Workshops that weld long steel frames need one robot to reach a whole seam without the frame being moved. We want a six-axis arc welding robot arm that travels along a floor track. Operators teach it beside the work, so nothing loose may trail round the torch and catch on the frame. One crew must be able to install it on an ordinary hall floor.

The buyer supplies 400 V three-phase mains, shielding gas and the welding return at one end of the track. Wire comes on 300 mm spools. A full wire drum, 510 mm across and 250 kg, must be able to ride along. The torch is a standard 350 A robot torch with a 36 mm body and a 20 mm cable.

This is a middle-priced machine. The maker welds and machines steel, and buys its castings in. Tooling has to pay for itself at 300 machines a year, and the gantry mill covers about 2.5 m of length in one setting.

| Target or limit | Value |
|---|---|
| Payload, torch and holder included | 6 kg |
| Reach, upright axis to wrist centre | 1,430 mm |
| Travel on the track | at least 1.8 m |
| Travel speed | at least 0.5 m/s |
| Speed of the three main joints | at least 150 degrees/s |
| Repeatability | 0.1 mm |
| Floor length without the swinging arm | at most 6.5 m |
| Width without the swinging arm | at most 1.1 m |
| Mass without wire | at most 1,500 kg |
| Robot's own supply, without welding power | 400 V, 3 kW |
| Protection of arm and control cabinet | IP54 |
| Electrical equipment | EN 60204-1 |
| Volume | 300 a year |

The designer's answer:

**What reach and payload ask of the joints**

The shoulder sits 155 mm ahead of the upright axis and the lower arm is 600 mm long. The wrist centre lies 645 mm ahead of the elbow and 200 mm above it. Stretched out, that gives 155 + 600 + √(645² + 200²) = 1,430 mm.

The worst static case is this pose with 6 kg at the flange, which lies 124 mm past the wrist centre. I take the load's centre 100 mm further on. The wrist then holds 6 × 9.81 × 0.224 = 13 N m. For the shoulder I estimate about 500 N m, arm included. The track's worst case is hard acceleration with a full drum: 740 kg of carriage and arm plus 250 kg of wire.

**What rides, what hangs, what is cast**

| Choice | Taken | Alternative | Why it loses |
|---|---|---|---|
| Cabinet and welding supply | ride on the carriage | stand on the floor | Riding, five leads cross to the carriage: 20 + 16 + 9 + 7 + 6 = 58 mm side by side in a chain 67 mm wide inside. From the floor, arm, torch and track leads need about 100 mm. |
| Torch cable | inside forearm and wrist | outside, in a loop | At 155 degrees of forearm roll the loop must give 2.7 × 88 = 240 mm each way, beside the work. |
| Shoulder | reducer alone | spring balancer | A spring would bring the torque under the reducer's rating, but needs pivots on turret and arm where the harness loops. |
| Lower arm | hollow casting | milled from solid | The billet is at least 775 × 212 × 103 mm, or 46 kg, and mostly becomes chips. |

Riding costs about 130 kg more on the rails. The rails are 520 mm apart and carry 740 × 9.81 = 7.3 kN, which rights the carriage with 7.3 × 0.26 = 1.9 kN m. The arm stretched sideways tips it with roughly 0.6 kN m, so neither rail is unloaded at rest.

**A clear way through for the torch cable**

The 20 mm cable, with its 22 mm front end, sets the smallest bores: 23 mm in the guide through J4, 24 mm in the bell mouth and 25 mm in the J6 tube. So J4 and J6 have hollow strain wave gears, and their motors stand beside the axis. The four wrist leads each have a groove in the J4 guide. Behind it they wind on and off the guide as the forearm rolls.

J1 is hollow too. Its motor stands 94 mm off the axis and drives a 22:72 spur stage, which leaves a 48 mm bore for power, signal, welding, feeder and gas lines.

**Torque, axis by axis**

| Axis | Needed | Reducer or drive, rated / peak | Motor's rated torque at the joint |
|---|---|---|---|
| Track | 990 kg × 2 m/s² = 1,980 N | 2,500 / 7,000 N | 5.7 × 15 / 0.03 = 2,850 N |
| J1 | about 60 kg m² × 8 rad/s² = 480 N m | 490 / 1,225 | 5.7 × 106.5 = 607 |
| J2 | about 500 N m | 412 / 1,029 | 5.7 × 121 = 690 |
| J3 | about 130 N m | 167 / 412 | 2.4 × 105 = 252 |
| J4 | 13 + 3 × 9.81 × 0.07 = 15 N m, with the wrist's own 3 kg | 45 / 130 | 1.27 × 100 = 127 |
| J5 | 15 N m, likewise | 22 / 54 | 0.48 × 100 = 48 |
| J6 | 6 N m, load 100 mm off axis | 11 / 33 | 0.48 × 59.6 = 29 |

J1, J2 and J3 use cycloidal reducers whose own main bearings carry the arm. That allows a one-sided lower arm, with the J2 and J3 motors lying on their axes on the other side. Six M14 screws hold the arm at J2. At 50 kN each they grip 6 × 50,000 × 0.15 × 0.046 = 2,070 N m, twice the peak.

J2 stands above its rating when fully stretched. Welding poses are mostly shorter, but this stays open: its life must be worked out over a real cycle, and a larger reducer or the spring fitted if it falls short. The J2 brake holds 12 × 121 = 1,450 N m.

**Keeping the track straight and the ends safe**

The bed is welded from 100 × 250 × 5 mm tubes on five sleepers. Welding pulls it out of line, so rails and rack lie on bars whose seats and 5 mm shoulders are milled afterwards. Each rail has two bars of 1,598 mm, because the gantry takes half the bed at a time. The drive stands on a plate whose slots allow 3 mm each way, and a jack screw pushes it toward the rack to set the pinion's mesh.

Dogs under the carriage meet two 80 × 120 mm buffers. J2 and J3 have solid buffers. At J1 a soft steel pin bends to take up an overrun and is then renewed.

**Making 300 a year**

| Pieces | Material | Process and what it asks |
|---|---|---|
| Turret, lower arm, elbow, forearm, wrist, their cast covers | aluminium A356 | sand cast: 1.2 degrees of draft or more, stock on machined faces |
| Base | cast iron | sand cast with one core |
| Bed, carriage, decks, pedestal | S235 | sawn or laser cut, mostly welded; precise faces milled, on bed and pedestal after welding |
| Cabinet, sheet covers, brackets | S235; aluminium 5052 for the forearm lid and the wrist cap | laser cut, folded where needed |
| Trunnion, torch adapter, J4 tube | aluminium 6061 | turned |
| Torch holder and clamp | aluminium 6061 | milled |
| Gears and pinions | 16MnCr5 | hobbed, teeth case hardened, bores or seats ground |
| J1 and J6 tubes, input shaft, tool flange | 42CrMo4 | turned; the two fast seal tracks hardened and ground |
| J4 cable guide | PA12 | sintered, as its sloping grooves and offset bore would need a costly mould |

Die-casting tools for parts of this size would not pay back at 300 a year. Motors, reducers, rails, rack, belts, drives, feeder, torch, welding supply and pendant are bought.

**Leads, gas and grease**

Mains, return, gas, guard lead and earth come through the energy chain and pass behind the drum. The arm's harness runs up J1, round the shoulder, through the hollow lower arm and into the elbow cover. The welding lead has its own conduit outside. The wrist gears run in closed greased rooms, apart from the torch cable.

**Building and servicing it**

The bed is levelled first, then rails, carriage and pedestal go on. Turret, J1 reducer and base are joined on the bench and set down together. Forearm and wrist are also built on the bench, where their belts are tensioned. The torch cable is threaded from behind, slim end first, and the feeder slides 5 mm each way to set its slack. Pin holes or notches mark every axis's zero.

**Verdicts**

| Target | Verdict |
|---|---|
| Payload 6 kg | Not shown: 500 N m at rest and up to J1's 480 for acceleration make 980 of J2's 1,029 peak, on estimates to be firmed up; J2's life is to be tested |
| Reach 1,430 mm | Met, 1,430 mm |
| Travel 1.8 m | Met, 2.1 m |
| Travel speed 0.5 m/s | Met: drive set for 0.66 m/s; 0.5 m/s needs 2,390 rpm |
| Main joints 150 degrees/s | To be tested. Set for 175 or more; at 150 the J2 motor turns at 3,025 rpm, about its rated speed, and the reducers run at 25 rpm against a rated 15, which their life sum must count |
| Repeatability 0.1 mm | To be tested |
| Length 6.5 m | Met, about 5.7 m with chain and carriage at their far ends |
| Width 1.1 m | Met, about 0.93 m |
| Mass 1,500 kg | Not shown: 1,260 kg estimated, or about 1,400 kg if the drawn steel is added up; total every piece before release and weigh the first machine |
| 400 V, 3 kW | To be tested; the transformer gives 4 kVA, but the motors' ratings add up to 6.85 kW, so the cycle's mean power must be worked out first |
| IP54, arm and cabinet | To be tested; feeder and welding supply are only IP23, and the buyer must say if the feeder, on the arm, may stay so |
| EN 60204-1 | To be tested |
| Drum and spool | Both fit, with hoops 560 mm inside; the deck's strength under 250 kg, 0.6 m out from the carriage plate, must be worked out; feeding from the drum needs a further liner |
| Nothing loose to catch | Open: the torch cable runs inside, but the wire liner's free arc of 1,870 mm must be checked against the frame or guided |
| One crew, hall floor | Open: the pull on the ten M20 anchors and the lift of the 520 kg bed need working out |
| Middle price | Not costed |

Other weak spots stay open. J4, J5 and J6 have software limits only; stops that save their cables from an overrun must be added. At J5's 130 degrees the torch cable is left a bend of about R60, three diameters; the torch maker must allow that or J5's range must shrink, and its life must be tested. The harness outlet clears the lower arm by only about 3 mm at one end of J3, which casting tolerances can use up: trim the outlet or J3's range. The J6 motor also turns with J5, which the controller must take out. Long sheet pieces do not fit the tumbler, so their edges are dressed by hand.

design.py (build123d, millimetres) builds the pieces and their assembly, and ends with product, the parts list, where each made piece names the folder of its shop programs. Its other words: bodies: what moves as one, the first standing still; joins: how the copies of a body hold; joints: a tree, each at 0 in the pose drawn; stops: copies that meet at the end of a range; loops: pins that close a linkage; couples: gears, screws, belts and cables; cables: drawn only; order: each copy with the way it comes from, and how far; show: about six seconds of the product at work; stands: false if it is held, hung or bolted down; mounted: what a wall, door or bench holds; limp: a chain's hinge; yearly: how many are made in a year; spec: the ratings, loads, sizes and flows of such a product; drives: what moves each axis; tools: tool points with their payload. Part 1 of 8:

FILE: design.py
"""Six-axis hollow-wrist arc welding robot, 6 kg and 1,430 mm, on a rack-driven floor track."""

import functools
import math
from bisect import bisect
from itertools import accumulate
from typing import NamedTuple

from build123d import *


X, Y, Z = Vector(1, 0, 0), Vector(0, 1, 0), Vector(0, 0, 1)
CUT = Mode.SUBTRACT
PITCH = {3: 0.5, 4: 0.7, 5: 0.8, 6: 1.0, 8: 1.25, 10: 1.5, 12: 1.75, 14: 2.0, 16: 2.0}  # ISO 261
CLEAR = {3: 3.4, 4: 4.5, 5: 5.5, 6: 6.6, 8: 9, 10: 11, 12: 13.5, 14: 15.5, 16: 18}  # ISO 273
HEAD = {3: 5.5, 4: 7, 5: 8.5, 6: 10, 8: 13, 10: 16, 12: 18, 14: 21, 16: 24}  # ISO 4762
KEY = {3: 2.5, 4: 3, 5: 4, 6: 5, 8: 6, 10: 8, 12: 10, 14: 12, 16: 14}
WASHERS = {6: (6.4, 12, 1.6), 10: (10.5, 20, 2), 12: (13, 24, 2.5), 14: (15, 28, 2.5)}  # ISO 7089, 300 HV
LEAD_IN, STOCK, DRAFT, DRILL_POINT = 0.5, 3, 1.2, 140
EDGE_BREAK = 0.5  # on the plates that are stepped on and handled
K5, BOND = 0.01, 0.02  # bearing seats: a shaft's over, and a housing's play for retaining compound
CORD, TUBE_CORD, SQUEEZED, GROOVE_W = 2, 1.5, 0.8, 2.7  # O-rings: their cords, the share of it that is left when fitted, and a groove's width


class Holes(NamedTuple):
    """Like holes that start at points on a face; out points away from the metal. sink: a counterbore (d, depth)."""
    at: list
    out: Vector
    d: float
    depth: float
    tap: bool = False
    blind: bool = False
    sink: tuple = ()

    def shifted(self, by, **changes):
        return self._replace(at=[p + self.out * by for p in self.at], **changes)

    def clearance(self, thickness, sink=()):
        """The holes for the same screws in a piece that lies on this face."""
        return self.shifted(thickness, d=CLEAR[self.d], depth=thickness, tap=False, blind=False, sink=sink)

    def tapping(self, d, depth, blind=True):
        """The threads for the same screws in the piece under this one."""
        return self.shifted(-self.depth, d=d, depth=depth, tap=True, blind=blind, sink=())

    def moved(self, place):
        return self._replace(at=[point(place, p) for p in self.at], out=way(place, self.out))


class Bore(NamedTuple):
    """A stepped bore (d, depth) with a lead-in, in a round facing of diameter face that clears the metal up to over."""
    at: Vector
    out: Vector
    steps: tuple = ()
    face: float = 0
    over: float = STOCK + 1


class Servo(NamedTuple):
    frame: float
    length: float
    flange: float
    pilot: float
    spigot: float
    circle: float
    screw: int
    shaft: float
    reach: float
    key: float
    cap: float  # the encoder's, within the length


def point(place, p):
    return (place * Pos(Vector(p))).position


def way(place, v):
    return point(place, v) - place.position


def polar(r, angle):
    return r * math.cos(math.radians(angle)), r * math.sin(math.radians(angle))


def aim(at, out, across=None):
    """A place whose z points along out."""
    return Plane(Vector(at), x_dir=across or (Y if abs(out.X) > 0.9 else X - out * out.X), z_dir=out).location


def behind(at, sheet):
    """The place of a lock nut on the other face of a sheet."""
    return at * Pos(0, 0, -sheet) * Rot(180, 0, 0)


def side(y):
    """The sketch plane (x, z) at depth y. It faces -y."""
    return Plane.XZ.offset(-y)


def ring(at, out, circle, count, first=0.0):
    return [point(aim(at, out), polar(circle / 2, first + 360 * k / count)) for k in range(count)]


def grid(xs, ys, zs):
    return [Vector(x, y, z) for x in xs for y in ys for z in zs]


def both(half, middle=0.0):
    return middle - half, middle + half


def spaced(middle, step, count):
    return [middle + step * (k - (count - 1) / 2) for k in range(count)]


def tapped(at, out, d, depth, blind=True):
    return Holes(list(at), out, d, depth, True, blind)


def belt_centres(length, large, small):
    b = length - math.pi * (large + small) / 2
    return (b + math.sqrt(b * b - 2 * (large - small) ** 2)) / 4


FOOT_Z, J2_X, J2_Z, ARM_L, J4_Z, FORE_L = 790, 155, 460, 600, 200, 645
ARM_LEAN, FORE_RISE, WRIST_BEND, SWIVEL = 77, 1, 67, 90
BASE = Pos(0, 0, FOOT_Z)
ARM = BASE * Pos(J2_X, 0, J2_Z) * Rot(0, -90 - ARM_LEAN, 0)
ELBOW = ARM * Pos(ARM_L, 0, 0) * Rot(0, 90 + ARM_LEAN - FORE_RISE, 0)
FORE = ELBOW * Pos(FORE_L, 0, J4_Z)
WRIST = FORE * Rot(0, WRIST_BEND, 0)
J2_RANGE, J3_RANGE = (ARM_LEAN - 90, ARM_LEAN + 155), (FORE_RISE - ARM_LEAN - 169, FORE_RISE - ARM_LEAN + 86)

# ---- Servo motors, with the usual square flanges of AC servos and DIN 6885 keys
M130 = Servo(130, 160, 12, 110, 5, 145, 8, 22, 55, 6, 26)
M80 = Servo(80, 140, 8, 70, 3, 90, 6, 19, 35, 6, 22)
M60 = Servo(60, 118, 7, 50, 3, 70, 5, 14, 30, 5, 24)
M40 = Servo(40, 112, 5, 30, 2.5, 46, 4, 8, 25, 3, 15)

# ---- Track bed
TRACK_Y, BED_X, BED_L, BED_HALF, TRAVEL = 50, 323, 3800, 260, (-900, 1200)  # BED_HALF: to a rail's middle
SLEEPER, SLEEPERS, SLEEPER_STEP, ANCHOR_Y = (130, 790, 20), 5, 860, 355
BEAM_W, BEAM_H, BEAM_WALL, BEAM_R, MID_BEAM, MID_WALL, MID_R = 100, 250, 5, 10, (80, 60), 6, 9
PAD_W, PAD_T, SHOULDER = 40, 20, (8, 5)  # the bars under rails and rack, whose seats and shoulders are milled on the welded bed
BEAM_Y, BEAM_TOP, BED_END_T = both(BEAM_W / 2, 5), SLEEPER[2] + BEAM_H, 6
BED_INSIDE = BED_HALF - BEAM_Y[1]
RAIL_Z, RAIL_W, RAIL_H, RAIL_STEP, RAIL_HOLES, RAIL_SINK = BEAM_TOP + PAD_T, 28, 26, 80, 40, (14, 12)  # ISO 12090 size 30
BLOCK_L, BLOCK_W, BLOCK_H, BLOCK_HOLES = 97, 60, 45, 40
BLOCK_TOP = RAIL_Z + BLOCK_H
# Each rail lies under a cover with two skirts; the legs' feet reach in through the slot between the outer skirt and the apron
BED_TOP, BED_COVER_T, BED_COVER_Y, SKIRTS, BED_BEVEL = 449, 3, (-78, 105), (91, 34), 22
APRON_T, APRON_TOP = 1.5, BLOCK_TOP - 4
COVER_GROUPS, COVER_GROUP, COVER_GROUP_Y = spaced(0, 720, 5), (52, 52), -12  # the covers' screws stand in fours
BEARER_W, BEARER_T, BEARER_TIP, BEARER_LAP = 80, 8, -50, 70  # one under each four, for a step of 1,000 N
BED_PLATE_X, BED_PLATE_HALF, BED_PLATE_T, BED_PLATE_TOP = (-1390, -690), 190, 10, 414
BED_PLATE_Z = (BED_PLATE_TOP - BED_PLATE_T, BED_PLATE_TOP)
BED_PLATE_HOLES, BED_PLATE_HOLE = ((-1340, -904, -820), (40, 122)), 22
WALL_T, WALL_XS, WALL_FOOT = 12, (-1380, -712, 1973), 120  # the cross walls
TIE_T, TIE_XS, TIE_HOLE, TIE_NOTCH = 8, spaced(630, 670, 3), 120, (68, 24)  # the ties under the rack's beam, notched for the stop dogs
RACK, RACK_STEP, RACK_HOLES, RACK_SINK, TRACK_PINION = 24, 125, 19, (11, 7), 60  # module 2
RACK_Z, RACK_Y = 420, TRACK_Y + TRACK_PINION / 2 + RACK / 2
MID_Y, MID_Z = RACK_Y + MID_BEAM[0] / 2 - 16, (RACK_Z - PAD_T - MID_BEAM[1], RACK_Z - PAD_T)
STOP_XS = (WALL_XS[1] + WALL_T, WALL_XS[2])
TRACK_BUFFER, TRACK_BUFFER_AT, DOG, DOG_Y = (80, 120), (-22, 360), (60, 50, 150), -12  # the end stops on two cross walls

# ---- Energy chain, from a trough behind the bed's end to the tow bracket on the drum deck
TOW_FOOT, TOW_T, TOW_Y, TOW_STRUT, TOW_LEAN, TOW_TOP, TOW_Z = ((-1345, -1265), (25, 325)), 10, (65, 285), 55, 105, (-1500, -1385), 765
CHAIN_Y, CHAIN_W, CHAIN_H, CHAIN_END_L, CHAIN_END_T, CHAIN_SOLE = 240, 100, 50, 70, 5, 4
LINK_L, LINK_CHEEK, LINK_BAR, LINK_PIN, LINK_PLAY, CHAIN_NECK = 91, 8, 22, 16, 0.2, 32
LOWER_LINKS, BEND_PINS, UPPER_LINKS, LINK_SAG, LINK_MOST = 7, 8, 10, 2, 30  # a link turns so far back and forward
LINKS, LINK_TURN = LOWER_LINKS + BEND_PINS - 1 + UPPER_LINKS, 180 / BEND_PINS
TROUGH_X, TROUGH_W, TROUGH_H, TROUGH_T = (-2960, -1640), 116, 60, 3
TROUGH_Z = TOW_Z + TOW_T - LINK_L / math.tan(math.radians(LINK_TURN / 2)) - TROUGH_T
STAND_XS, STAND_FOOT, STAND_T = (-2860, -1900), 70, 5

# ---- Carriage, decks and what stands on them
PLATE_X, PLATE_TONGUE, PLATE_HALF, PLATE_T, PLATE_Z = both(440, 173), (53, 190), 405, 25, 502
LEG_X, LEG_W, LEG_T, LEG_H, LEG_SCREWS, LEG_COVER_T, LEG_COVER_DEEP = spaced(173, 351, 3), 104, 46, 123, 37, 1.5, 20
LEG_Y, LEG_Z, LEG_FOOT_T = 355, PLATE_Z - PLATE_T + 1, 20  # the legs stand in seats milled under the plate
DRIVE_X, GEARBOX_H, GEARBOX_FLANGE, GEARBOX_CIRCLE, GEARBOX_RATIO, GEARBOX_PILOT = 535, 144, 15, 165, 15, 100
SLIDE, SLIDE_SCREWS, SLIDE_PLAY, JACK = (150, 244, 16), (55, 96), 3, (40, 20, 20)  # the gearbox's plate, set for the pinion's mesh by a jack screw
DRIVE_Z = PLATE_Z + SLIDE[2]
DECK_T, DECK_HALF, DRUM_DECK_X, SUPPLY_DECK_X, DECK_NOTCH = 10, 405, (-1190, -240), (586, 1440), (28, 200)
DRUM_X, DRUM_Y, DECK_HOLE, HOOP_D, HOOP_BAR, HOOP_TOP, UPRIGHT_FIRST = -865, 80, 350, 570, (35, 5), 218, 80
RIB_H, RIB_NOTCH, RIB_T, RIB_Y, RIB_KNEE_R = (188, 110), (26, 170), 10, 347, 900
DRUM_RIB, SUPPLY_RIB = (194, 600, 912), (230, 520, 816)  # where the notch ends, where the taper starts, and the length
LUG, LUG_X, THRUST_Y, THRUST_Z = (48, 116, 15), 4, 372, BLOCK_TOP + LEG_FOOT_T / 2
DUCT_X, DUCT_Y, DUCT_W, DUCT_H, DUCT_LIP, DUCT_T = 335, (-355, 120), 96, 26, 24, 2
LUBE_Y, LUBE_BRACKET_X, LUBE_BRACKET_T, LUBE_SCREW_Z, LUBE_SCREW_STEP = -230, 550, 6, 205, 150
LUBE_BAR, LUBE_STEM_Y, LUBE_FOOT = (190, 68), (-250, -160), 60
DISTRIBUTOR, DISTRIBUTOR_SPAN, OIL_HOLE, OIL_HOLE_D, OIL_PIPE = (44, 40, 18), 58, (DUCT_X, -190), 56, 4
PEDESTAL, PEDESTAL_T, PEDESTAL_SCREWS, COLUMN = 420, 20, 190, (200, 300, 10, 20)
FOOT_GUSSET, TOP_GUSSET, GUSSET_T, GUSSET_Y, GUSSET_HOLE = (85, 110), (65, 65), 10, 50, 32
MAINS_D, BOND_D, LUG_BARREL = 20, 6, (20, 0, 3.2)  # the mains lead; the earth leads of 10 mm2, and where they leave their lugs
INTERLOCK_D = 7  # the two-channel lead from the cell's guard switch and outside stop buttons
BRANCH_D, MAINS_SPAN = 14, 120  # the mains leads of cabinet and welding supply; the screws of their box
MAINS_GLANDS = [(-1, MAINS_D, -27, 40), (-1, BOND_D, 8, 46), (-1, BOND_D, 34, 20), (1, BOND_D, 36, 16), (1, BOND_D, 14, 16), (1, BRANCH_D, -24, 56),
                (1, BRANCH_D, 12, 56)]  # each lead's end of the box, its diameter, y and z
DOWEL, MARK_D = (10, 30), 6  # the dowels under and on the pedestal, and the pin that sets an axis to its zero
DOWEL_SLOT = (14, 10.02, 16)  # length, width (10 F8) and depth of the slot that takes the second dowel of each pair

# ---- Control cabinet on the supply deck; places on its door are (x, z), and on its side walls (y, z)
DECK_Z, CABINET_X, CABINET_Y, CABINET_Z, CABINET_T, FLOOR_T = PLATE_Z + DECK_T, (760, 1360), (-351, 80), (604, 1358), 2, 3
CABINET_MIDDLE, FRAME_W, DOOR_Y, DOOR_DEEP, GASKET = Vector(sum(CABINET_X) / 2, sum(CABINET_Y) / 2), 40, -375, 20, (12, 12)
SKID_XS, SKID_Y, SKID_FLANGES, SKID_T = (824, 1358), (-342, 70), (66, 36), 4
EYES, EYE = (-270, 146), (25, 45, 10)  # DIN 580 M10, from the roof's middle
ISOLATOR, ISOLATOR_PLATE, LOCKS, LOCK_CAM = (864, 1241), 66, [(839, 1121), (839, 770)], (55, 18, 4)
BUTTONS, BUTTON_PLATE, PANEL_HOLE = [(1217, 1245), (1279, 1245)], ((1182, 1322), (1211, 1279)), 22  # IEC 60947-5-1
HINGE_ZS, HINGE, HOOK_X, HOOK_Z, HOOK_Y, HOOK_LIP = both(250, sum(CABINET_Z) / 2), (40, 60, 3), (1045, 1165), 1078, -432, 14
GLAND_PLATE, PENDANT_PLATE = ((-342, -166), (612, 754)), ((-217, -173), (772, 842))
MAINS_GLAND, PENDANT_GLAND, ARM_GLANDS, SIGNAL_GLANDS = (-249, 1321), (-195, 807), [(-202, 720), (-202, 663)], [(y, 638) for y in spaced(-283, -34, 3)]
ARM_GLAND, SIGNAL_GLAND, ARM_CABLE_D, SIGNAL_D, PENDANT_CABLE_D = 32, 20, 20, 10, 14
FANS, FAN_HOLE = [(-150, 760), (-150, 1220)], 112  # air comes in low and leaves high, on the right
CHASSIS_X, CHASSIS_Y, CHASSIS_Z, CHASSIS_LIP = (826, 1294), 58, (660, 1310), 24  # the mounting plate
# What the mounting plate carries: height, width and depth, and the places
DEVICES = {"Large servo drive": ((170, 75, 180), [(x, 1200) for x in spaced(956, 84, 3)]),
           "Small servo drive": ((170, 42, 170), [(x, 1200) for x in spaced(1187, 52, 4)]),
           "Circuit breaker": ((85, 54, 70), [(862, 960)]), "Contactor": ((85, 45, 90), [(x, 960) for x in both(26, 946)]),
           "Safety relay": ((100, 24, 110), [(1016, 960)]),
           "Power supply": ((125, 60, 115), [(1070, 960)]), "Motion controller": ((130, 170, 60), [(1200, 960)]), "Terminal block": ((50, 200, 45), [(935, 760)])}
TRANSFORMER, TRANSFORMER_AT, MAINS_FILTER, FAN = (220, 140, 190), (1170, -50), (60, 52, 104), (130, 130, 22)

# ---- Teach pendant, on its hook on the door: outlines in (x, z)
PENDANT_Y = (-445, -405)
PENDANT = [(938, 905, 70), (1258, 905, 22), (1282, 1000, 90), (1268, 1066, 40), (1304, 1128, 22), (1240, 1148, 70), (1140, 1100, 120), (920, 1100, 60)]
PENDANT_FACE, PENDANT_SCREEN = [(992, 910, 16), (1252, 910, 16), (1270, 1000, 80), (1256, 1090, 12), (992, 1090, 20)], ((1018, 1202), (936, 1080))
PENDANT_KEYS = [((11, 12), [(1005, z) for z in spaced(1001, 22.5, 6)]), ((12, 11), [(x, 921) for x in spaced(1112, 19.5, 8)]),
                ((24, 11), [(1226, z) for z in spaced(1003, 16.5, 8)]),
                ((12, 12), [*((1250, z) for z in spaced(982, 16.5, 5)), *((x, z) for x in both(8, 1228) for z in (925, 1078))])]
PENDANT_STOP, PENDANT_LOCK, PENDANT_TAIL, GRIP_GROOVES = (1250, 1112), (1211, 1111), (1004, 50), spaced(995, 14, 4)

# ---- Welding supply behind the cabinet, with its back toward the arm
WELDER_X, WELDER_Y, WELDER_Z, WELDER_CAP, WELDER_WALL = (705, 1205), (125, 425), (DECK_Z + 25, 1066), (12, 34), 1.5
# Its sockets and glands: the end that they are on, y, z and diameter; plugs stand out so far
WELDER_PORTS = {"mains": (0, 275, 1010, 28), "control": (0, 190, 640, 24), "welding": (1, 195, 600, 36), "feeder": (1, 275, 660, 26), "return": (1, 350, 600, 36)}
WELDER_PLUG, WELDER_EYE = 40, (750, 395)

# ---- Base
FOOT, FOOT_T, FOOT_R, FOOT_BLEND, FOOT_HOLES, BASE_D, BASE_H, BASE_WALL = 320, 21, 14, 6, 280, 316, 160, 9
WEB_Z, BOX_W, BOX_H, BOX_Y, BOX_WALL, BOX_PLATE_T = (36, 48), 200, 130, 210, 12, 3
PLUG, PLUG_HOLE, PLUG_SCREWS, PLUG_FLANGE = (56, 86), 45, 39.7, 50.8  # the signal socket, MS3102 of size 28
POWER, POWER_HOLE, POWER_SCREWS, POWER_FLANGE = (-28, 28), (86, 35), (103, 32), (113, 43)  # the power socket, EN 175301-801 size 16B
LOOM_GLAND, LEAD_GLAND, WELDING_INLET, FEEDER_INLET, GAS_INLET = 25, 16, (62, 26), (14, 68), (14, 100)
WELDING_THREAD, WELDING_KEY, WELDING_TAIL = 30, (18, 4), 48  # the welding connectors, EN 60974-12 with the 13 mm pin
FEEDER_THREAD, SOCKET_TAIL, GAS_NOSE, PLUG_L = 20, 18, 24, 84  # the feeder's socket of size M23; how far sockets reach in, and gas coupling and plugs out
WELDING_D, FEED_D = 16, 9  # the welding lead of 70 mm2; the gas hose and the feeder's lead
TUBE_LEADS = {"power": (20, (-12, 0)), "signal": (13, (9, 13)), "welding": (WELDING_D, (12, -8)), "feeder": (FEED_D, (-3, -17)), "gas": (FEED_D, (-4, 17))}
TUBE_PLUG_L = 16  # the leads in the J1 cable tube, and the rubber plug that shuts it round them
EARTH_Y, EARTH_Z, EARTH_PAD = 159, 56, (28, 24)
BOARD, BOARD_X, BOARD_Z, BOARD_HOLES, STANDOFF_H, BATTERY_LEAD_X = (76, 44, 1.6), -40, 89, (66, 34), 10, -20
BOARD_INLETS, BOARD_OUTLET = ((26, 6), (26, -6)), (-10, -14)  # its sockets

# ---- J1: hollow cycloidal reducer of size 50C, behind a spur stage
J1_SEAT, J1_CARRIER, J1_SPIGOT, J1_FLANGE, J1_FLANGE_Z, J1_BORE, J1_RATIO = 52, 140, 182, 222, (72, 96), 57, 32.54
J1_MODULE, J1_TEETH, J1_GEAR_Z, J1_FACE, J1_HUB, J1_CEILING = 2, (72, 22), 125, 18, 63, 151
J1_MOTOR = Vector(0, J1_MODULE * sum(J1_TEETH) / 2, J1_GEAR_Z + M130.reach)
J1_PINION = ((J1_MODULE * (J1_TEETH[1] + 2), 0, 20), (36, 20, 38))
TUBE_D, TUBE_BORE, TUBE_FLANGE, TUBE_FLANGE_T, TUBE_FOOT, LIP_SEAL_W, TUBE_ROOM = 55, 48, 74, 5, 50, 5, 114
J1_BEARING, J1_MARK_R = (65, 85, 10), 168  # the centre gear's second bearing
# The stop pin bends by half a radian to take up the 300 J of an overrun at full speed, and is then renewed
J1_STOP_R, J1_STOP_Z, J1_STOP_BOSS, STOP_SOCKET, STOP_SLEEVE = 130, WEB_Z[1], 50, (24, 34), (24, 16, 92, 108)

# ---- Turret
TUB_Z, TUB_FLOOR, TUB_TOP, TUB_HALF, TUB_WALL, TUB_BACK, TUB_FRONT, HUB_D = 163, 176, 292, 172, 11, (-194, -222), (84, 182), 232
TUB_SIDE = [(-240, 215, 0), (-176, TUB_Z, 0), (200, TUB_Z, 0), (200, 272, 0), (126, 266, 0), (58, 236, 0), (-6, 298, 0), (-240, 298, 0)]
TUB_INSIDE = [(-240, 232, 0), (-171, TUB_FLOOR, 0), (200, TUB_FLOOR, 0), (200, 320, 0), (-240, 320, 0)]
TUB_FLARE = [(78, 150, 0), (220, 150, 0), (220, 300, 0), (41, 300, 0)]  # where the leg takes the place of the tub's near wall
SIDE_COVER = [(-186, 291, 4), (-183, 170, 30), (92, 168, 16), (50, 238, 60), (-8, 291, 30)]
SIDE_WINDOW = [(-166, 276, 12), (-166, 190, 12), (56, 190, 10), (-22, 276, 20)]
COVER_T, TOP_COVER_X, CONDUIT_GLAND, GREASE_INLET, CONDUIT_D, HARNESS_D = 2, -84, (-143, 256), (-32, 260), 22, 32
EAR_D, EAR_Y, J2_RATIO = 200, (-59, 10), 121
# The leg under the ear, which flares into the tub's near side: its height, then its outline from the front round the near side, the back and the far side
LEG_ROWS = [(158, (186, 0), (167, -78), (131, -138), (70, -177), (26, -156), (10, -118), (-22, -88), (34, -44), (76, 20), (146, 50)),
            (196, (188, 0), (168, -80), (126, -135), (56, -176), (20, -156), (10, -118), (-22, -88), (34, -44), (76, 20), (148, 50)),
            (228, (195, 0), (175, -80), (130, -127), (56, -168), (28, -150), (16, -114), (-21, -87), (35, -43), (77, 20), (153, 47)),
            (258, (206, 0), (187, -78), (145, -115), (94, -128), (60, -118), (24, -103), (-14, -85), (40, -40), (79, 20), (162, 42)),
            (290, (222, 0), (204, -72), (168, -97), (118, -105), (74, -104), (35, -97), (6, -78), (48, -34), (86, 18), (176, 34)),
            (332, (242, 0), (226, -62), (190, -80), (145, -87), (110, -85), (81, -81), (54, -62), (64, -20), (100, 16), (194, 26)),
            (375, (260, 0), (246, -52), (211, -66), (164, -71), (128, -69), (96, -64), (66, -48), (68, -14), (104, 12), (210, 18)),
            (420, (263, 0), (246, -42), (213, -51), (170, -54), (134, -54), (104, -51), (78, -40), (76, -14), (108, 4), (212, 8)),
            (462, (240, 0), (226, -34), (202, -41), (168, -45), (137, -45), (111, -43), (88, -34), (86, -14), (112, 2), (196, 6))]
LEG_KNOTS = [0, 1, 1.6, 2.2, 2.7, 3.2, 4, 5, 6, 7, 8]
# The hollow in the leg: height, middle and half axes
LEG_HOLLOW = [(186, 108, -44, 54, 58), (240, 118, -44, 62, 58), (290, 138, -40, 68, 52), (342, 158, -34, 72, 38)]
FLARE_HOLLOW = [(180, 78, -112, 42, 44), (218, 82, -108, 40, 44), (250, 98, -84, 34, 38)]
TURRET_TAB = (-247, 180, 200, 12)
SPOOL, SPOOL_D, SPOOL_W, SPOOL_PLATE_T = (-208, 392), 350, 110, 6
LINER_D, OUTLET_ANGLES, OUTLET_L = 8, (145, 100), 30  # the wire leaves the spool upward: where on the cover, and which way
SPOOL_PLATE = [(-170, 196, 8), (-60, 196, 8), (-60, 280, 8), (-250, 484, 30), (-350, 426, 30), (-170, 266, 10)]


class Cycloid(NamedTuple):
    """A solid cycloidal reducer; its lengths run from the output face toward the motor."""
    carrier: float
    spigot: float
    flange: float
    flange_at: tuple
    case_end: float
    length: float
    circle: float
    case_screw: int
    rows: tuple
    row_screw: int
    motor: Servo
    throat: float  # of the casting, between reducer and motor


OUTPUT_Y, ROW_TURN = -106, 18
J2_GEAR = Cycloid(130, 160, 190, (23, 47), 63, 76, 175, 8, (28, 39, 42), 14, M130, 98)  # size 40E
J3_GEAR = Cycloid(100, 124, 145, (20, 40), 53, 65, 135, 6, (20, 26, 31), 10, M80, 58)  # size 20E

# ---- Lower arm: along it, its two edges, its inner and outer faces (as -y), fullness and parting
ARM_PARTING, ARM_INNER, ARM_WALL, DISC_Y, POCKET_Y, PAD_Y = 134, 110, 12, -150, -125, -194
ARM_ROWS = [(u, a, b, ARM_INNER, w, (5, 7), ARM_PARTING) for u, a, b, w in (
    (-98, -98, 98, 166), (30, -93, 100, 171), (97, -70, 107, 182), (195, -41, 113, 190), (295, -30, 114, 190),
    (396, -32, 111, 190), (459, -41, 103, 188), (522, -60, 91, 179), (568, -73, 81, 169), (677, -77, 77, 165))]
ARM_POCKETS = [((0, 0), 88, (130, 30), 50), ((ARM_L, 0), 67, (503, 26), 44)]
ARM_TABS = [[(48, -70, 0), (84, -58, 0), (80, -112, 5), (50, -124, 5)], [(566, 60, 0), (616, 56, 0), (613, 103, 8), (569, 107, 8)]]
ARM_TAB_HOLES, TAB_T = [(63, -105), (595, 94)], 10
CONDUIT_PADS, CONDUIT_SPAN, HARNESS_PADS, HARNESS_SPAN = [(209, 33), (412, 36)], 42, [(146, 31), (490, 26)], 54
GREASE_PLUGS, GREASE_WAY, GREASE_VENTS = [(-52, -15), (ARM_L + 38, 7)], 6, ((160, -17), (200, -22))  # the vents' angle and y


class Stop(NamedTuple):
    """A cast block at a radius and angle about its joint, with a solid buffer on each flank; the lower arm's lugs reach so far past the buffers' middle."""
    r: float
    angle: float
    half: float
    reach: float


J2_STOP, J3_STOP, STOP_Y, STOP_LONG = Stop(114, 212, 18, 14), Stop(96, -13, 12, 10), (-106, -74), 16
BUFFER_D, BUFFER_H, BUFFER_STUD, BUFFER_Y, ARM_LUG_W, ARM_LUG_Y, OVERRUN = 30, 20, (8, 10), -92, 24, -91, 1
MARK_Y, MARK_BOSS = -84, 20  # the bosses that the tabs' holes are pinned to

# ---- Elbow
J3_RING_D, J3_RING_Y, J3_RATIO, NECK_ANGLE, NECK_WALL = 152, (-66, 10), 105, 45, 9
NECK_ROWS = [(0, -62, 62, -6, 50, 4, 0), (50, -82, 54, -16, 52, 4, 0), (100, -94, 28, -30, 53, 3.5, 0), (150, -96, 22, -44, 53, 3.2, 0),
             (200, -96, 18, -52, 53, 3, 0), (250, -94, 10, -52, 52, 2.6, 0), (295, -90, 0, -48, 48, 2.4, 0)]
ELBOW_BACK, ELBOW_FRONT, ELBOW_SEAT_Y, ELBOW_SEAT_END, BULKHEAD = 59, 254, -55, 192, (189, 200)
HOUSING_ROWS = [(x, J4_Z - low, J4_Z + high, -far, 80, n, 0) for x, low, high, far, n in (
    (ELBOW_BACK - STOCK, 88, 73, 109, 4), (100, 88, 85, 109, 4), (140, 88, 88, 109, 4), (186, 88, 88, 109, 4), (212, 83, 83, 92, 2.7), (236, 80, 80, 80, 2),
    (ELBOW_FRONT + STOCK, 80, 80, 80, 2))]
HOUSING_Y, HOUSING_Z, HOUSING_MOUTH, HOUSING_R = (-72, 100), both(77, J4_Z), (126, J4_Z + 62), 40
ELBOW_COVER_STOCK, ELBOW_COVER_POCKET, ELBOW_COVER_FLOOR, ELBOW_COVER_RELIEF, SHELL = 2, 12, 8, 0.3, 4
ELBOW_COVER_RIM = [(62, 205), (69, 252), (92, 284), (140, 291), (188, 284), (222, 258), (233, 205), (226, 148), (196, 117), (150, 113), (108, 104), (76, 96),
                   (48, 118), (52, 160)]
# The cover is one dome that runs out into the harness outlet, past the lower arm's side, in the sector that the arm never sweeps.
# Its sections fan from the rim to the outlet: the two ends of each as (way toward the outlet, height), its two sides, and how round it is
COWL_MIDDLE, COWL_ANGLE = (143, 197), 228
COWL_ROWS = [((-95, 24), (115, 18), (-88, 88), 0.05), ((-83, 50), (105, 34), (-84, 77), 0.1), ((-58, 74), (98, 49), (-77, 59), 0.2),
             ((-20, 93), (94, 64), (-67, 37), 0.4), ((22, 111), (97, 80), (-59, 18), 0.7), ((59, 133), (105, 97), (-55, 6), 1), ((87, 159), (119, 113), (-54, 2), 1)]
SNOUT = Vector(130, -104, 152)  # where the harness parts into its leads
SNOUT_BORE, SNOUT_DEEP, WRAP_D = 40, 7, 35

# ---- J4: hollow strain wave gear of size 32 behind an HTD 5M belt
J4_RING, J4_FLANGE, J4_BORE, J4_SHAFT, J4_RATIO = 110, 142, 36, 45, 50
J4_FLANGE_X, J4_SHAFT_END, J4_TEETH, J4_BELT = (228, 260), 163, (48, 24), 315
J4_MOTOR = Vector(156, belt_centres(J4_BELT, *(5 * n / math.pi for n in J4_TEETH)), J4_Z)
J4_PLATE_T, J4_POSTS, POST_D = 5, (58, 45), 13
J4_TUBE_X, J4_TUBE_D, J4_TUBE_BORE, J4_TUBE_HUB = 160, 34.5, 32, (50, 8, 40)  # turns with the forearm, and keeps the cables off the fast shaft
# The guide in it has a bore for the torch cable and a groove for each wrist lead; behind the tube it is the drum on which the leads wind as J4 turns
GUIDE_X, GUIDE_D, GUIDE_BORE, GUIDE_DROP, GUIDE_MOUTH, GUIDE_RAMP = 98, 31.6, 23, 3, (28, 14), 20
WRIST_LEAD_D, LEAD_R, LEAD_ANGLES, DRUM_XS = 5, 13.2, spaced(90, -30, 4), spaced(115, 5.5, 4)
J4_MARK, J4_MARK_L = polar(79, -30), 10

# ---- Wire feeder and its bracket
FEEDER_X, FEEDER_Y, FEEDER_Z, FEEDER_NOSE, FEEDER_FOOT = (-229, -23), (-95, 75), (121, 288), 26, 8
BRACKET_T, BRACKET_X, BRACKET_SHELF_Y, BRACKET_HOLE = 5, (-226, -56), -62, (-143, 53, 38)
BRACKET_Z, FEEDER_SLIDE = FEEDER_Z[0] - FEEDER_FOOT, 5  # the feeder slides so far each way, which sets the torch cable's slack

# ---- Forearm, about the J5 axis
FORE_BACK, COLLAR_D, COLLAR_WALL, COLLAR_PLATE = ELBOW_FRONT + 2 - FORE_L, 157, 10, -365
CHEEK_IN, CHEEK_FLOOR, CHEEK_OUT, CHEEK_R, CHEEK_SLOPE, CHEEK_RIM = 64, 72, 80, 61, 24, 12
CHEEK_SLANT = [(-181, -CHEEK_R, 330), (CHEEK_R, -CHEEK_R, CHEEK_R), (CHEEK_R, CHEEK_R, CHEEK_R), (-153, CHEEK_R, 400)]
CHEEK = [(-383, -1, 28), *((*tuple(Vector(u, v).rotate(Axis.Z, -CHEEK_SLOPE))[:2], r) for u, v, r in CHEEK_SLANT), (-383, 121, 26)]
ARCH = [(-359, -90, 0), (-340, -12, 110), (-236, 22, 0), (-236, 30, 0), (-200, 30, 0), (-200, -90, 0)]
HUMP_FRONT, HUMP_FLOOR, HUMP_WALL, HUMP_CEILING = -205, 38, 6, 113
LID_X, LID_HALF, LID_Z, LID_T = (-368, -288), 40, 134, 3
FORE_COVER_H, FORE_COVER_R, FORE_COVER_WALL, FORE_COVER_STOCK, FORE_COVER_NOTCH = 23, 17, 4, 2, (8, 8)
FORE_COVER_SCREWS = [(-377, 55), (-280, 114), (-151, 108), (-52, 83), (30, 46), (54, -9), (-105, -13), (-265, 17)]
GUARD_D, GUARD_END, GUARD_FLANGE, TORCH_CABLE_D, EURO_THREAD, TORCH_PIN_D = 42, -205, (76, 28, 3), 20, 33, 22
COLLAR_SLOT, COLLAR_SLOT_X, COLLAR_SLOT_ANGLE = (34, 8, 2), -372, 32

# ---- Wrist drives: HTD 3M belts, a strain wave gear of size 17 for J5, mitre and spur gears and a hollow one of size 25 for J6
WRIST_MOTOR_Z, WRIST_TEETH, J5_BELT, J6_BELT, PULLEY_Y = 74, 24, 600, 711, 85
J5_MOTOR_X, J6_MOTOR_X = (-math.sqrt(((belt - 3 * WRIST_TEETH) / 2) ** 2 - WRIST_MOTOR_Z ** 2) for belt in (J5_BELT, J6_BELT))
WRIST_PLATE, WRIST_PLATE_SCREWS, MOTOR_WINDOW = (80, 52, 4), 32, (48, 56, 6)
J5_FLANGE, J5_BODY, J5_OUTPUT, J5_OUTPUT_Y, J5_RATIO = 79, 63, 40, -55, 100
TRUNNION_D, TRUNNION_PILOT, TRUNNION_BEARING, TRUNNION_BEARING_Y = 60, 38, (60, 78, 10), 67
INPUT_BEARING, PINION_BEARING, MITRE_TEETH, MITRE_BACK, MITRE_HUB = (10, 22, 6), (10, 26, 8), 20, 22, 16
FLAT_DEEP, FLAT_W = 0.5, 6  # on the shafts, under their set screws
J6_TEETH, J6_GEAR_S, J6_FACE, J6_RATIO = (50, 26), 55, 8, 30
J6_SHAFT_Y = sum(J6_TEETH) / 2
J6_FLANGE, J6_RING, J6_HUB, J6_BORE, J6_FLANGE_S, J6_OUTPUT_S = 110, 85, 36, 29, (74, 92), 112
J6_TUBE_S, J6_TUBE_D, J6_TUBE_BORE, J6_SEAL = 46, 28, 25, 40  # turns with the flange, keeps the cable off the fast shaft, and shuts the gears' grease in
BELL_S, BELL_BORE, BELL_R, BELL_SEAT, BELL_BOSS = 34, 24, 20, (35, 38), (46, 37)  # the bell mouth before that tube, which turns freely in its boss
INPUT_COLLAR, INPUT_SEAL, INPUT_SEAL_BOSS = 13, 26, 34  # the lip seal that shuts the mitre case at the J6 input shaft
MITRE_CASE_D, MITRE_CASE_Y, END_CAP_T, WRIST_PLUG = 48, 19, 7, 6

# ---- Wrist body and torch, along the J6 axis
WRIST_HALF, EAR_OUT, EAR_IN, WRIST_SLOT_END, WRIST_END, WRIST_CAP_T = 62, 59, 47, 44, 104, 5
WRIST_ROWS = [(s, -WRIST_HALF, WRIST_HALF, a, b, n, 0) for s, a, b, n in (
    (-42, -42, 42, 8), (14, -45, 45, 8), (48, -62, 60, (5, 6)), (76, -66, 75, (2.8, 4)), (WRIST_END + STOCK, -66, 75, (2.8, 4)))]
FLANGE_D, FLANGE_END, FLANGE_CIRCLE, FLANGE_BORE, FLANGE_PILOT, ADAPTER_END, ADAPTER_FLAT = 78, 124, 56, 31, 40, 138, -34
J5_MARK, J6_MARK = (50, 18), 5  # the pin hole of J5, and the width of the notches of J6
HOLDER_T, HOLDER_CLAMP_S, HOLDER_W, HOLDER_GAP, CAP_H, TORCH_D = 11, (212, 256), 58, 0.5, 25, 36
NECK_S, NECK_BEND, NECK_R, NECK_STRAIGHT, NOZZLE_L = 405, 26, 110, 20, 115

# ---- Holes and seats, each in the frame of its link
RAIL_XS = spaced(BED_X, RAIL_STEP, RAIL_HOLES)
BEAM_RAIL = tapped(grid([x - BED_X for x in RAIL_XS], [0], [RAIL_Z]), Z, 8, 13)
END_BUFFER = tapped([Vector(WALL_T, *TRACK_BUFFER_AT)], X, 12, WALL_T, False)
WALL_TOP = tapped(grid([WALL_T / 2], both(BED_PLATE_HALF - 50), BED_PLATE_Z[:1]), Z, 6, 14)
BED_PLATE_SCREWS = WALL_TOP._replace(at=[p + X * x for x in WALL_XS[:2] for p in WALL_TOP.at])
BEARER_COVER = tapped(grid(both(COVER_GROUP[0] / 2), both(COVER_GROUP[1] / 2, COVER_GROUP_Y), [BED_TOP]), Z, 6, BEARER_T, False)
BEAM_COVER = BEARER_COVER._replace(at=[p + X * x for x in COVER_GROUPS for p in BEARER_COVER.at])
BEARER_FOOT = tapped(grid(both(COVER_GROUP[0] / 2), [BEAM_Y[1]], [BEAM_TOP - BEARER_LAP + 22]), Y, 6, BEAM_WALL, False)
BEAM_BEARERS = BEARER_FOOT._replace(at=[p + X * x for x in COVER_GROUPS for p in BEARER_FOOT.at])
BEAM_MARK = Holes(grid([0], [COVER_GROUP_Y], [BED_TOP]), Z, MARK_D, BEARER_T)
SLEEPER_JACKS = tapped(grid([45], both(ANCHOR_Y), [SLEEPER[2]]), Z, 16, SLEEPER[2], False)  # level the bed before it is grouted
RACK_X = DRIVE_X + sum(TRAVEL) / 2
BEAM_RACK = tapped(grid(spaced(RACK_X, RACK_STEP, RACK_HOLES), [RACK_Y], [RACK_Z]), Z, 6, 11)
LEG_TOP = tapped(grid(both(LEG_SCREWS), [-LEG_T / 2], [LEG_Z]), Z, 12, 22)
LEG_UNDER = tapped(grid(both(LEG_SCREWS), [-LEG_T / 2], [LEG_Z - LEG_H]), -Z, 12, 24)
LEG_BLOCK = Holes(grid(both(BLOCK_HOLES / 2), both(BLOCK_HOLES / 2, LEG_Y - BED_HALF), [BLOCK_TOP + LEG_FOOT_T]), Z, CLEAR[8], LEG_FOOT_T)
LEG_SIDES = [tapped(grid([s * LEG_W / 2], [9 - LEG_T], [LEG_Z - 48]), X * s, 4, 10) for s in (-1, 1)]
BEAMS = [Pos(BED_X, TRACK_Y) * Rot(0, 0, turn) * Pos(0, -BED_HALF) for turn in (0, 180)]
LEGS = [Pos(x, TRACK_Y) * Rot(0, 0, turn) * Pos(0, -LEG_Y) for turn in (0, 180) for x in LEG_X]
PLATE_LEGS = LEG_TOP._replace(at=[point(leg, p) for leg in LEGS for p in LEG_TOP.at]).clearance(PLATE_Z - LEG_Z, (20, 13))
PLATE_PEDESTAL = tapped([p for p in grid(spaced(0, PEDESTAL_SCREWS, 3), spaced(0, PEDESTAL_SCREWS, 3), [PLATE_Z]) if p.X or p.Y], Z, 16, PLATE_T, False)
PLATE_DECKS = [tapped(grid([end - s * 13], (*both(375, TRACK_Y), *both(225, TRACK_Y)), [PLATE_Z]) + grid([end + s * 27], spaced(TRACK_Y, 115, 3), [PLATE_Z]), Z,
                      12, PLATE_T, False) for s, end in zip((-1, 1), PLATE_X)]
PLATE_OIL = tapped(grid(both(DISTRIBUTOR_SPAN / 2, DUCT_X), [DUCT_Y[0] + 110], [PLATE_Z]), Z, 5, 12)
PLATE_JUNCTION = tapped(grid(both(52, DUCT_X), [TRACK_Y + 200], [PLATE_Z]), Z, 5, 12)
PLATE_SLIDE = tapped(grid(both(SLIDE_SCREWS[0], DRIVE_X), both(SLIDE_SCREWS[1], TRACK_Y), [PLATE_Z]), Z, 12, PLATE_T, False)
SLIDE_GEARBOX = tapped(ring((DRIVE_X, TRACK_Y, DRIVE_Z), Z, GEARBOX_CIRCLE, 4, 45), Z, 10, SLIDE[2], False)
SLIDE_PILOT = Bore(Vector(DRIVE_X, TRACK_Y, DRIVE_Z), Z, ((GEARBOX_PILOT, SLIDE[2]),))
JACK_Y = TRACK_Y - SLIDE[1] / 2 - 2 * SLIDE_PLAY
JACK_THREAD = tapped([Vector(DRIVE_X, JACK_Y - JACK[1], PLATE_Z + JACK[2] / 2)], -Y, 8, JACK[1], False)
PLATE_SPARE = tapped([Vector(x, y, PLATE_Z) for x, y in ((250, -96), (568, -268))], Z, 8, 18)
PLATE_SMALL = Holes(grid(both(80), [TRACK_Y - LEG_Y + 10], [PLATE_Z]), Z, 8, PLATE_T)
PLATE_MARK = BEAM_MARK.moved(BEAMS[1]).shifted(PLATE_Z - BED_TOP, depth=PLATE_T)
PLATE_DOWELS = Holes([Vector(s * 60, s * 110, PLATE_Z) for s in (-1, 1)], Z, DOWEL[0], DOWEL[1] / 2, blind=True)
FOOT_DOWEL = PLATE_DOWELS._replace(at=PLATE_DOWELS.at[:1], out=-Z, depth=PEDESTAL_T, blind=False)
TOW_SCREWS = tapped(grid([TOW_FOOT[0][1] - 20], (TOW_Y[0] + 30, TOW_Y[1] - 30), [PLATE_Z + DECK_T]), Z, 12, DECK_T, False)
TOW_CHAIN = tapped(grid(both(20, TOW_TOP[0] + CHAIN_END_L / 2), both(CHAIN_W / 2 - 24, CHAIN_Y), [TOW_Z + TOW_T]), Z, 6, TOW_T, False)
CHAIN_ENDS = [Pos(TOW_TOP[0], CHAIN_Y, TOW_Z + TOW_T), Pos(TOW_TOP[0] - (UPPER_LINKS - LOWER_LINKS) * LINK_L, CHAIN_Y, TROUGH_Z + TROUGH_T)]
CHAIN_MOUTHS = [at * Pos(0, 0, CHAIN_SOLE + CHAIN_H / 2) for at in CHAIN_ENDS]
TROUGH_CHAIN = TOW_CHAIN.moved(CHAIN_ENDS[1] * CHAIN_ENDS[0].inverse())._replace(depth=TROUGH_T)
STAND_ANCHORS = Holes(grid([STAND_FOOT - 22], both(30, CHAIN_Y), [STAND_T]), Z, CLEAR[8], STAND_T)
PLATE_MAINS = tapped(grid([40], both(MAINS_SPAN / 2, TRACK_Y + 280), [PLATE_Z]), Z, 5, 12)
# The earth studs of EN 60204-1, one for each lead, on spots that are kept free of paint
END_EARTH = tapped(grid([0], (190, 270), [240]), -X, 6, BED_END_T, False)
END_VENTS = Holes(grid([0], both(BED_HALF - sum(BEAM_Y) / 2), [BEAM_TOP - BEAM_H / 2]), -X, CLEAR[8], BED_END_T)  # vent the side beams for welding
TROUGH_EARTH = Holes([Vector(TROUGH_X[1] - 50, CHAIN_Y + (TROUGH_W + TROUGH_T) / 2, TROUGH_Z + 35)], Y, CLEAR[6], TROUGH_T)
PLATE_EARTH = tapped([Vector(440, 395, PLATE_Z)], Z, 6, 14)
DRUM_EARTH, SUPPLY_EARTH = (tapped([Vector(x, y, PLATE_Z + DECK_T)], Z, 6, DECK_T, False) for x, y in ((-280, 380), (604, 372)))
DECK_SPARE = tapped([Vector(-652, 349, PLATE_Z + DECK_T)], Z, 12, DECK_T, False)
DECK_CABINET = Holes(grid((*both(11, 759), *both(11, 1380)), (TRACK_Y - 368, TRACK_Y + 60), [PLATE_Z + DECK_T]), Z, CLEAR[8], DECK_T)
PLATE_DUCT = tapped(grid(both((DUCT_W + DUCT_LIP) / 2 + 2, DUCT_X), (DUCT_Y[0] + 55, DUCT_Y[1] - 55), [PLATE_Z]), Z, 5, 12)
PLATE_LUBE = tapped(grid([LUBE_BRACKET_X - 42], (LUBE_STEM_Y[0] + 18, LUBE_STEM_Y[1] - 18), [PLATE_Z]), Z, 8, 18)
LUBE_SCREWS = tapped(grid([LUBE_BRACKET_X], both(LUBE_SCREW_STEP / 2, LUBE_Y), [PLATE_Z + LUBE_SCREW_Z]), -X, 6, LUBE_BRACKET_T, False)
LUG_THREAD = tapped([Vector(LUG[2] / 2, 0, THRUST_Z - PLATE_Z)], X, 16, LUG[2], False)
PEDESTAL_TOP = tapped(grid(both(FOOT_HOLES / 2), both(FOOT_HOLES / 2), [0]), Z, 16, PEDESTAL_T, False)
PEDESTAL_CORNERS = Holes(grid(both(PEDESTAL_SCREWS - 10), both(PEDESTAL_SCREWS - 10), [0]), Z, 16, PEDESTAL_T)
PEDESTAL_DOWELS = Holes([Vector(s * 135, -s * 100) for s in (-1, 1)], Z, DOWEL[0], DOWEL[1] / 2, blind=True)


def on_door(at, proud=0.0):
    return aim((at[0], DOOR_Y - proud, at[1]), -Y)


def on_wall(at, proud=0.0):
    return aim((CABINET_X[0] - proud, *at), -X)


def inside_corners(spans, by):
    return [(a, b) for a in (spans[0][0] + by, spans[0][1] - by) for b in (spans[1][0] + by, spans[1][1] - by)]


def panel_holes(face, places, d, proud=0.0, tap=False):
    """Holes through a sheet of the cabinet: threads, or the holes that a threaded barrel of diameter d passes."""
    return Holes([face(at, proud).position for at in places], way(face(places[0]), Z), d if tap else d + 0.4, CABINET_T, tap)


DECK_SKIDS = tapped(grid([x - 52 for x in SKID_XS], both(140, CABINET_MIDDLE.Y), [DECK_Z]), Z, 8, DECK_T, False)
SKID_FLOOR = tapped(grid([x - 22 for x in SKID_XS], both(150, CABINET_MIDDLE.Y - 20), CABINET_Z[:1]), Z, 6, SKID_T, False)
DECK_WELDER = tapped(grid((WELDER_X[0] - 24, WELDER_X[1] + 24), (WELDER_Y[0] + 45, WELDER_Y[1] - 45), [DECK_Z]), Z, 8, DECK_T, False)
ROOF_EYES = Holes([CABINET_MIDDLE + Vector(EYES) * s + Z * CABINET_Z[1] for s in (1, -1)], Z, CLEAR[10], FLOOR_T)
FLOOR_TRANSFORMER = tapped(grid(both(TRANSFORMER[0] / 2 + 10, TRANSFORMER_AT[0]), TRANSFORMER_AT[1:], [CABINET_Z[0] + FLOOR_T]), Z, 6, FLOOR_T, False)
WALL_PLATES = [panel_holes(on_wall, inside_corners(plate, 7), 4, tap=True) for plate in (GLAND_PLATE, PENDANT_PLATE)]
WALL_FILTER = Holes(grid(CABINET_X[:1], both(19, -299), both(43.5, 1242)), -X, CLEAR[4], CABINET_T)

WALL_FANS = tapped([Vector(CABINET_X[1], y, z) for middle, z in FANS for y in both(FAN[0] / 2 + 8, middle)], X, 4, CABINET_T, False)
WALL_HINGES, DOOR_HINGES = (tapped(grid(CABINET_X[1:], [y], [z for middle in HINGE_ZS for z in both(20, middle)]), X, 4, CABINET_T, False)
                            for y in both(-12, CABINET_Y[0]))
CHASSIS_SCREWS = tapped(grid((CHASSIS_X[0] - 15, CHASSIS_X[1] + 15), [CABINET_Y[1] - CABINET_T], spaced(sum(CHASSIS_Z) / 2, 295, 3)), Y, 4, CABINET_T, False)
CHASSIS_DEVICES = tapped([Vector(x, CHASSIS_Y, ear) for size, places in DEVICES.values() for x, z in places for ear in both(size[0] / 2 + 8, z)], -Y, 4, CABINET_T, False)
DOOR_PLATE = panel_holes(on_door, inside_corners(BUTTON_PLATE, 7), 4, tap=True)
DOOR_HOOK = panel_holes(on_door, [(x, HOOK_Z - 28) for x in both(40, sum(HOOK_X) / 2)], 4, tap=True)
CABINET_EARTH = [tapped([Vector(1270, CHASSIS_Y, 850)], -Y, 4, CABINET_T, False), tapped([Vector(1200, DOOR_Y + CABINET_T, 980)], Y, 4, CABINET_T, False),
                 tapped([Vector(980, -200, CABINET_Z[0] + FLOOR_T)], Z, 4, FLOOR_T, False)]  # on mounting plate, door and floor

BASE_FOOT = PEDESTAL_TOP.clearance(FOOT_T - 2)
BASE_SEAT = Bore(Vector(0, 0, J1_SEAT + 4), Z, ((J1_CARRIER, 4), (J1_BORE + 9, J1_SEAT + 4 - WEB_Z[0] + 2)), 170)
BASE_UNDER = Bore(Vector(0, 0, WEB_Z[0] - 1), -Z, (), 150)
BASE_CARRIER = Holes(ring(BASE_UNDER.at, -Z, 112, 9, 10), -Z, CLEAR[10], J1_SEAT - BASE_UNDER.at.Z)
BASE_FIXTURE = Holes(ring((0, 0, WEB_Z[1]), Z, 230, 4, 45), Z, CLEAR[6], WEB_Z[1] - WEB_Z[0])  # hold the casting on the mill
BASE_STOP = Holes([Vector(0, -J1_STOP_R, J1_STOP_Z)], Z, *STOP_SOCKET)
BASE_DOWEL = PEDESTAL_DOWELS._replace(at=PEDESTAL_DOWELS.at[:1], out=-Z, depth=DOWEL[1] / 2 + 1, blind=True)
BASE_MARK = Holes([Vector(0, J1_MARK_R, BASE_H - 2)], Z, MARK_D, 15, blind=True)
BASE_EARTH = tapped([Vector(0, EARTH_Y, EARTH_Z)], Y, 6, 16, False)
BASE_BOX = tapped(grid(both(BOX_W / 2 - 7), [BOX_Y], (20, 80)) + grid(both(45), [BOX_Y], [BOX_H - 6.5]), Y, 5, 12)
BOX_PLUG = tapped(grid(both(PLUG_SCREWS / 2, PLUG[0]), [BOX_Y + BOX_PLATE_T], both(PLUG_SCREWS / 2, PLUG[1])), Y, 3, BOX_PLATE_T, False)
BOX_POWER = tapped(grid(both(POWER_SCREWS[0] / 2, POWER[0]), [BOX_Y + BOX_PLATE_T], both(POWER_SCREWS[1] / 2, POWER[1])), Y, 4, BOX_PLATE_T, False)
BOX_BOARD = Holes(grid(both(BOARD_HOLES[0] / 2, BOARD_X), [BOX_Y + BOX_PLATE_T], both(BOARD_HOLES[1] / 2, BOARD_Z)), Y, 4.2, BOX_PLATE_T)
BOX_BATTERY = tapped(grid(both(32, BOARD_X), [BOX_Y + BOX_PLATE_T], [BOARD_Z]), Y, 3, BOX_PLATE_T, False)


def motor_seat(motor):
    """A motor's pilot bore, whose floor takes an O-ring under the spigot."""
    return motor.pilot, motor.spigot + SQUEEZED * CORD


def radial(angle):
    """A direction in the side view."""
    return Vector(polar(1, angle)[0], 0, polar(1, angle)[1])


def stop_buffers(stop, centre):
    """The seats of a stop's two buffers; the thread runs through from the first."""
    middle, along = Vector(centre) + radial(stop.angle) * stop.r + Y * BUFFER_Y, radial(stop.angle + 90)
    return [tapped([middle + along * (s * stop.half)], along * s, BUFFER_STUD[0], 2 * stop.half, False) for s in (-1, 1)]


def grease_port(at, out, d, depth):
    """The thread for a sunk plug, and the way on from it into a grease room."""
    return tapped([at], out, d, 1.5 * d + 1), Holes([at], out, d - 2 * PITCH[d], depth)


TURRET_SEAT = Bore(Vector(0, 0, J1_FLANGE_Z[1]), -Z,
                   ((J1_SPIGOT, 27), *((d, J1_CEILING + up - J1_FLANGE_Z[1])
                                       for d, up in ((158, 0), (J1_BEARING[1] + BOND, J1_BEARING[2]), (J1_BEARING[1] - 6, J1_BEARING[2] + 2)))))
TURRET_CASE = tapped(ring(TURRET_SEAT.at, -Z, 208, 8, 22.5), -Z, 8, 20)
TURRET_J1_MOTOR = Bore(J1_MOTOR, Z, (motor_seat(M130), (56, J1_MOTOR.Z - J1_GEAR_Z + 4)))
TURRET_TUBE = Bore(Vector(0, 0, J1_MOTOR.Z), Z,
                   ((TUBE_FLANGE + 1, TUBE_FLANGE_T + 1), (TUBE_D + 4, TUBE_FLANGE_T + 1 + SQUEEZED * TUBE_CORD), (TUBE_D + 0.1, 18)))
TURRET_TUBE_SCREWS = tapped(ring(TURRET_TUBE.at - Z * (TUBE_FLANGE_T + 1), Z, 65, 2, 10), Z, 4, 11, False)
J1_WHEEL_SCREWS = Holes(ring((0, 0, J1_GEAR_Z + J1_FACE), Z, 82, 6), Z, CLEAR[5], J1_FACE)
TURRET_J2_SEAT = Bore(Vector(J2_X, EAR_Y[0], J2_Z), -Y, ((J2_GEAR.spigot, 18), (J2_GEAR.carrier + 6, 32)), J2_GEAR.flange + 4, 22)
TURRET_J2_MOTOR = Bore(Vector(J2_X, EAR_Y[1], J2_Z), Y, (motor_seat(M130), (J2_GEAR.throat, EAR_Y[1] - EAR_Y[0] - 32)), EAR_D - 16, 14)
TURRET_SIDE = tapped([Vector(x, -TUB_HALF, z) for x, z in ((-176, 282), (-145, 179), (-52, 179), (33, 179), (48, 223))], -Y, 4, TUB_WALL + 1)
TURRET_TOP = tapped([Vector(x, s * y, TUB_TOP) for x, y in ((-216, 20), (-170, TUB_HALF - 5), (-100, TUB_HALF - 5)) for s in (-1, 1)], Z, 4, 8)
TURRET_SPOOL = tapped(grid((-150, -80), [TUB_HALF], (212, 258)), Y, 8, TUB_WALL - 1, False)
TURRET_SPLITTER = tapped(grid((-160, -100), [-128], [TUB_FLOOR + 4]), Z, 5, 15, False)
TURRET_GREASE_IN, TURRET_GREASE_OUT = (tapped([Vector(x, y, TUB_FLOOR + 4)], Z, d, TUB_FLOOR + 4 - J1_CEILING, False)
                                       for x, y, d in ((-50, -40, 10), (-66, 10, 8)))
TURRET_DRAINS = Holes([Vector(x, y, TUB_FLOOR) for x, y in ((-145, -50), (-145, 110), (110, 120), (-16, -140))], Z, CLEAR[6], TUB_FLOOR - TUB_Z)
TURRET_CLIP = tapped([Vector(-22, -TUB_HALF, 284)], -Y, 4, TUB_WALL - 1, False)
TURRET_BUFFERS = stop_buffers(J2_STOP, (J2_X, 0, J2_Z))
TURRET_VENT = grease_port(Vector(J2_X, GREASE_VENTS[0][1], J2_Z) + radial(GREASE_VENTS[0][0]) * EAR_D / 2, radial(GREASE_VENTS[0][0]), 8,
                          (EAR_D - J2_GEAR.throat) / 2)
TURRET_J1_MARK = Holes([Vector(-J1_MARK_R, 0, TUB_FLOOR)], Z, MARK_D, TUB_FLOOR - TUB_Z)
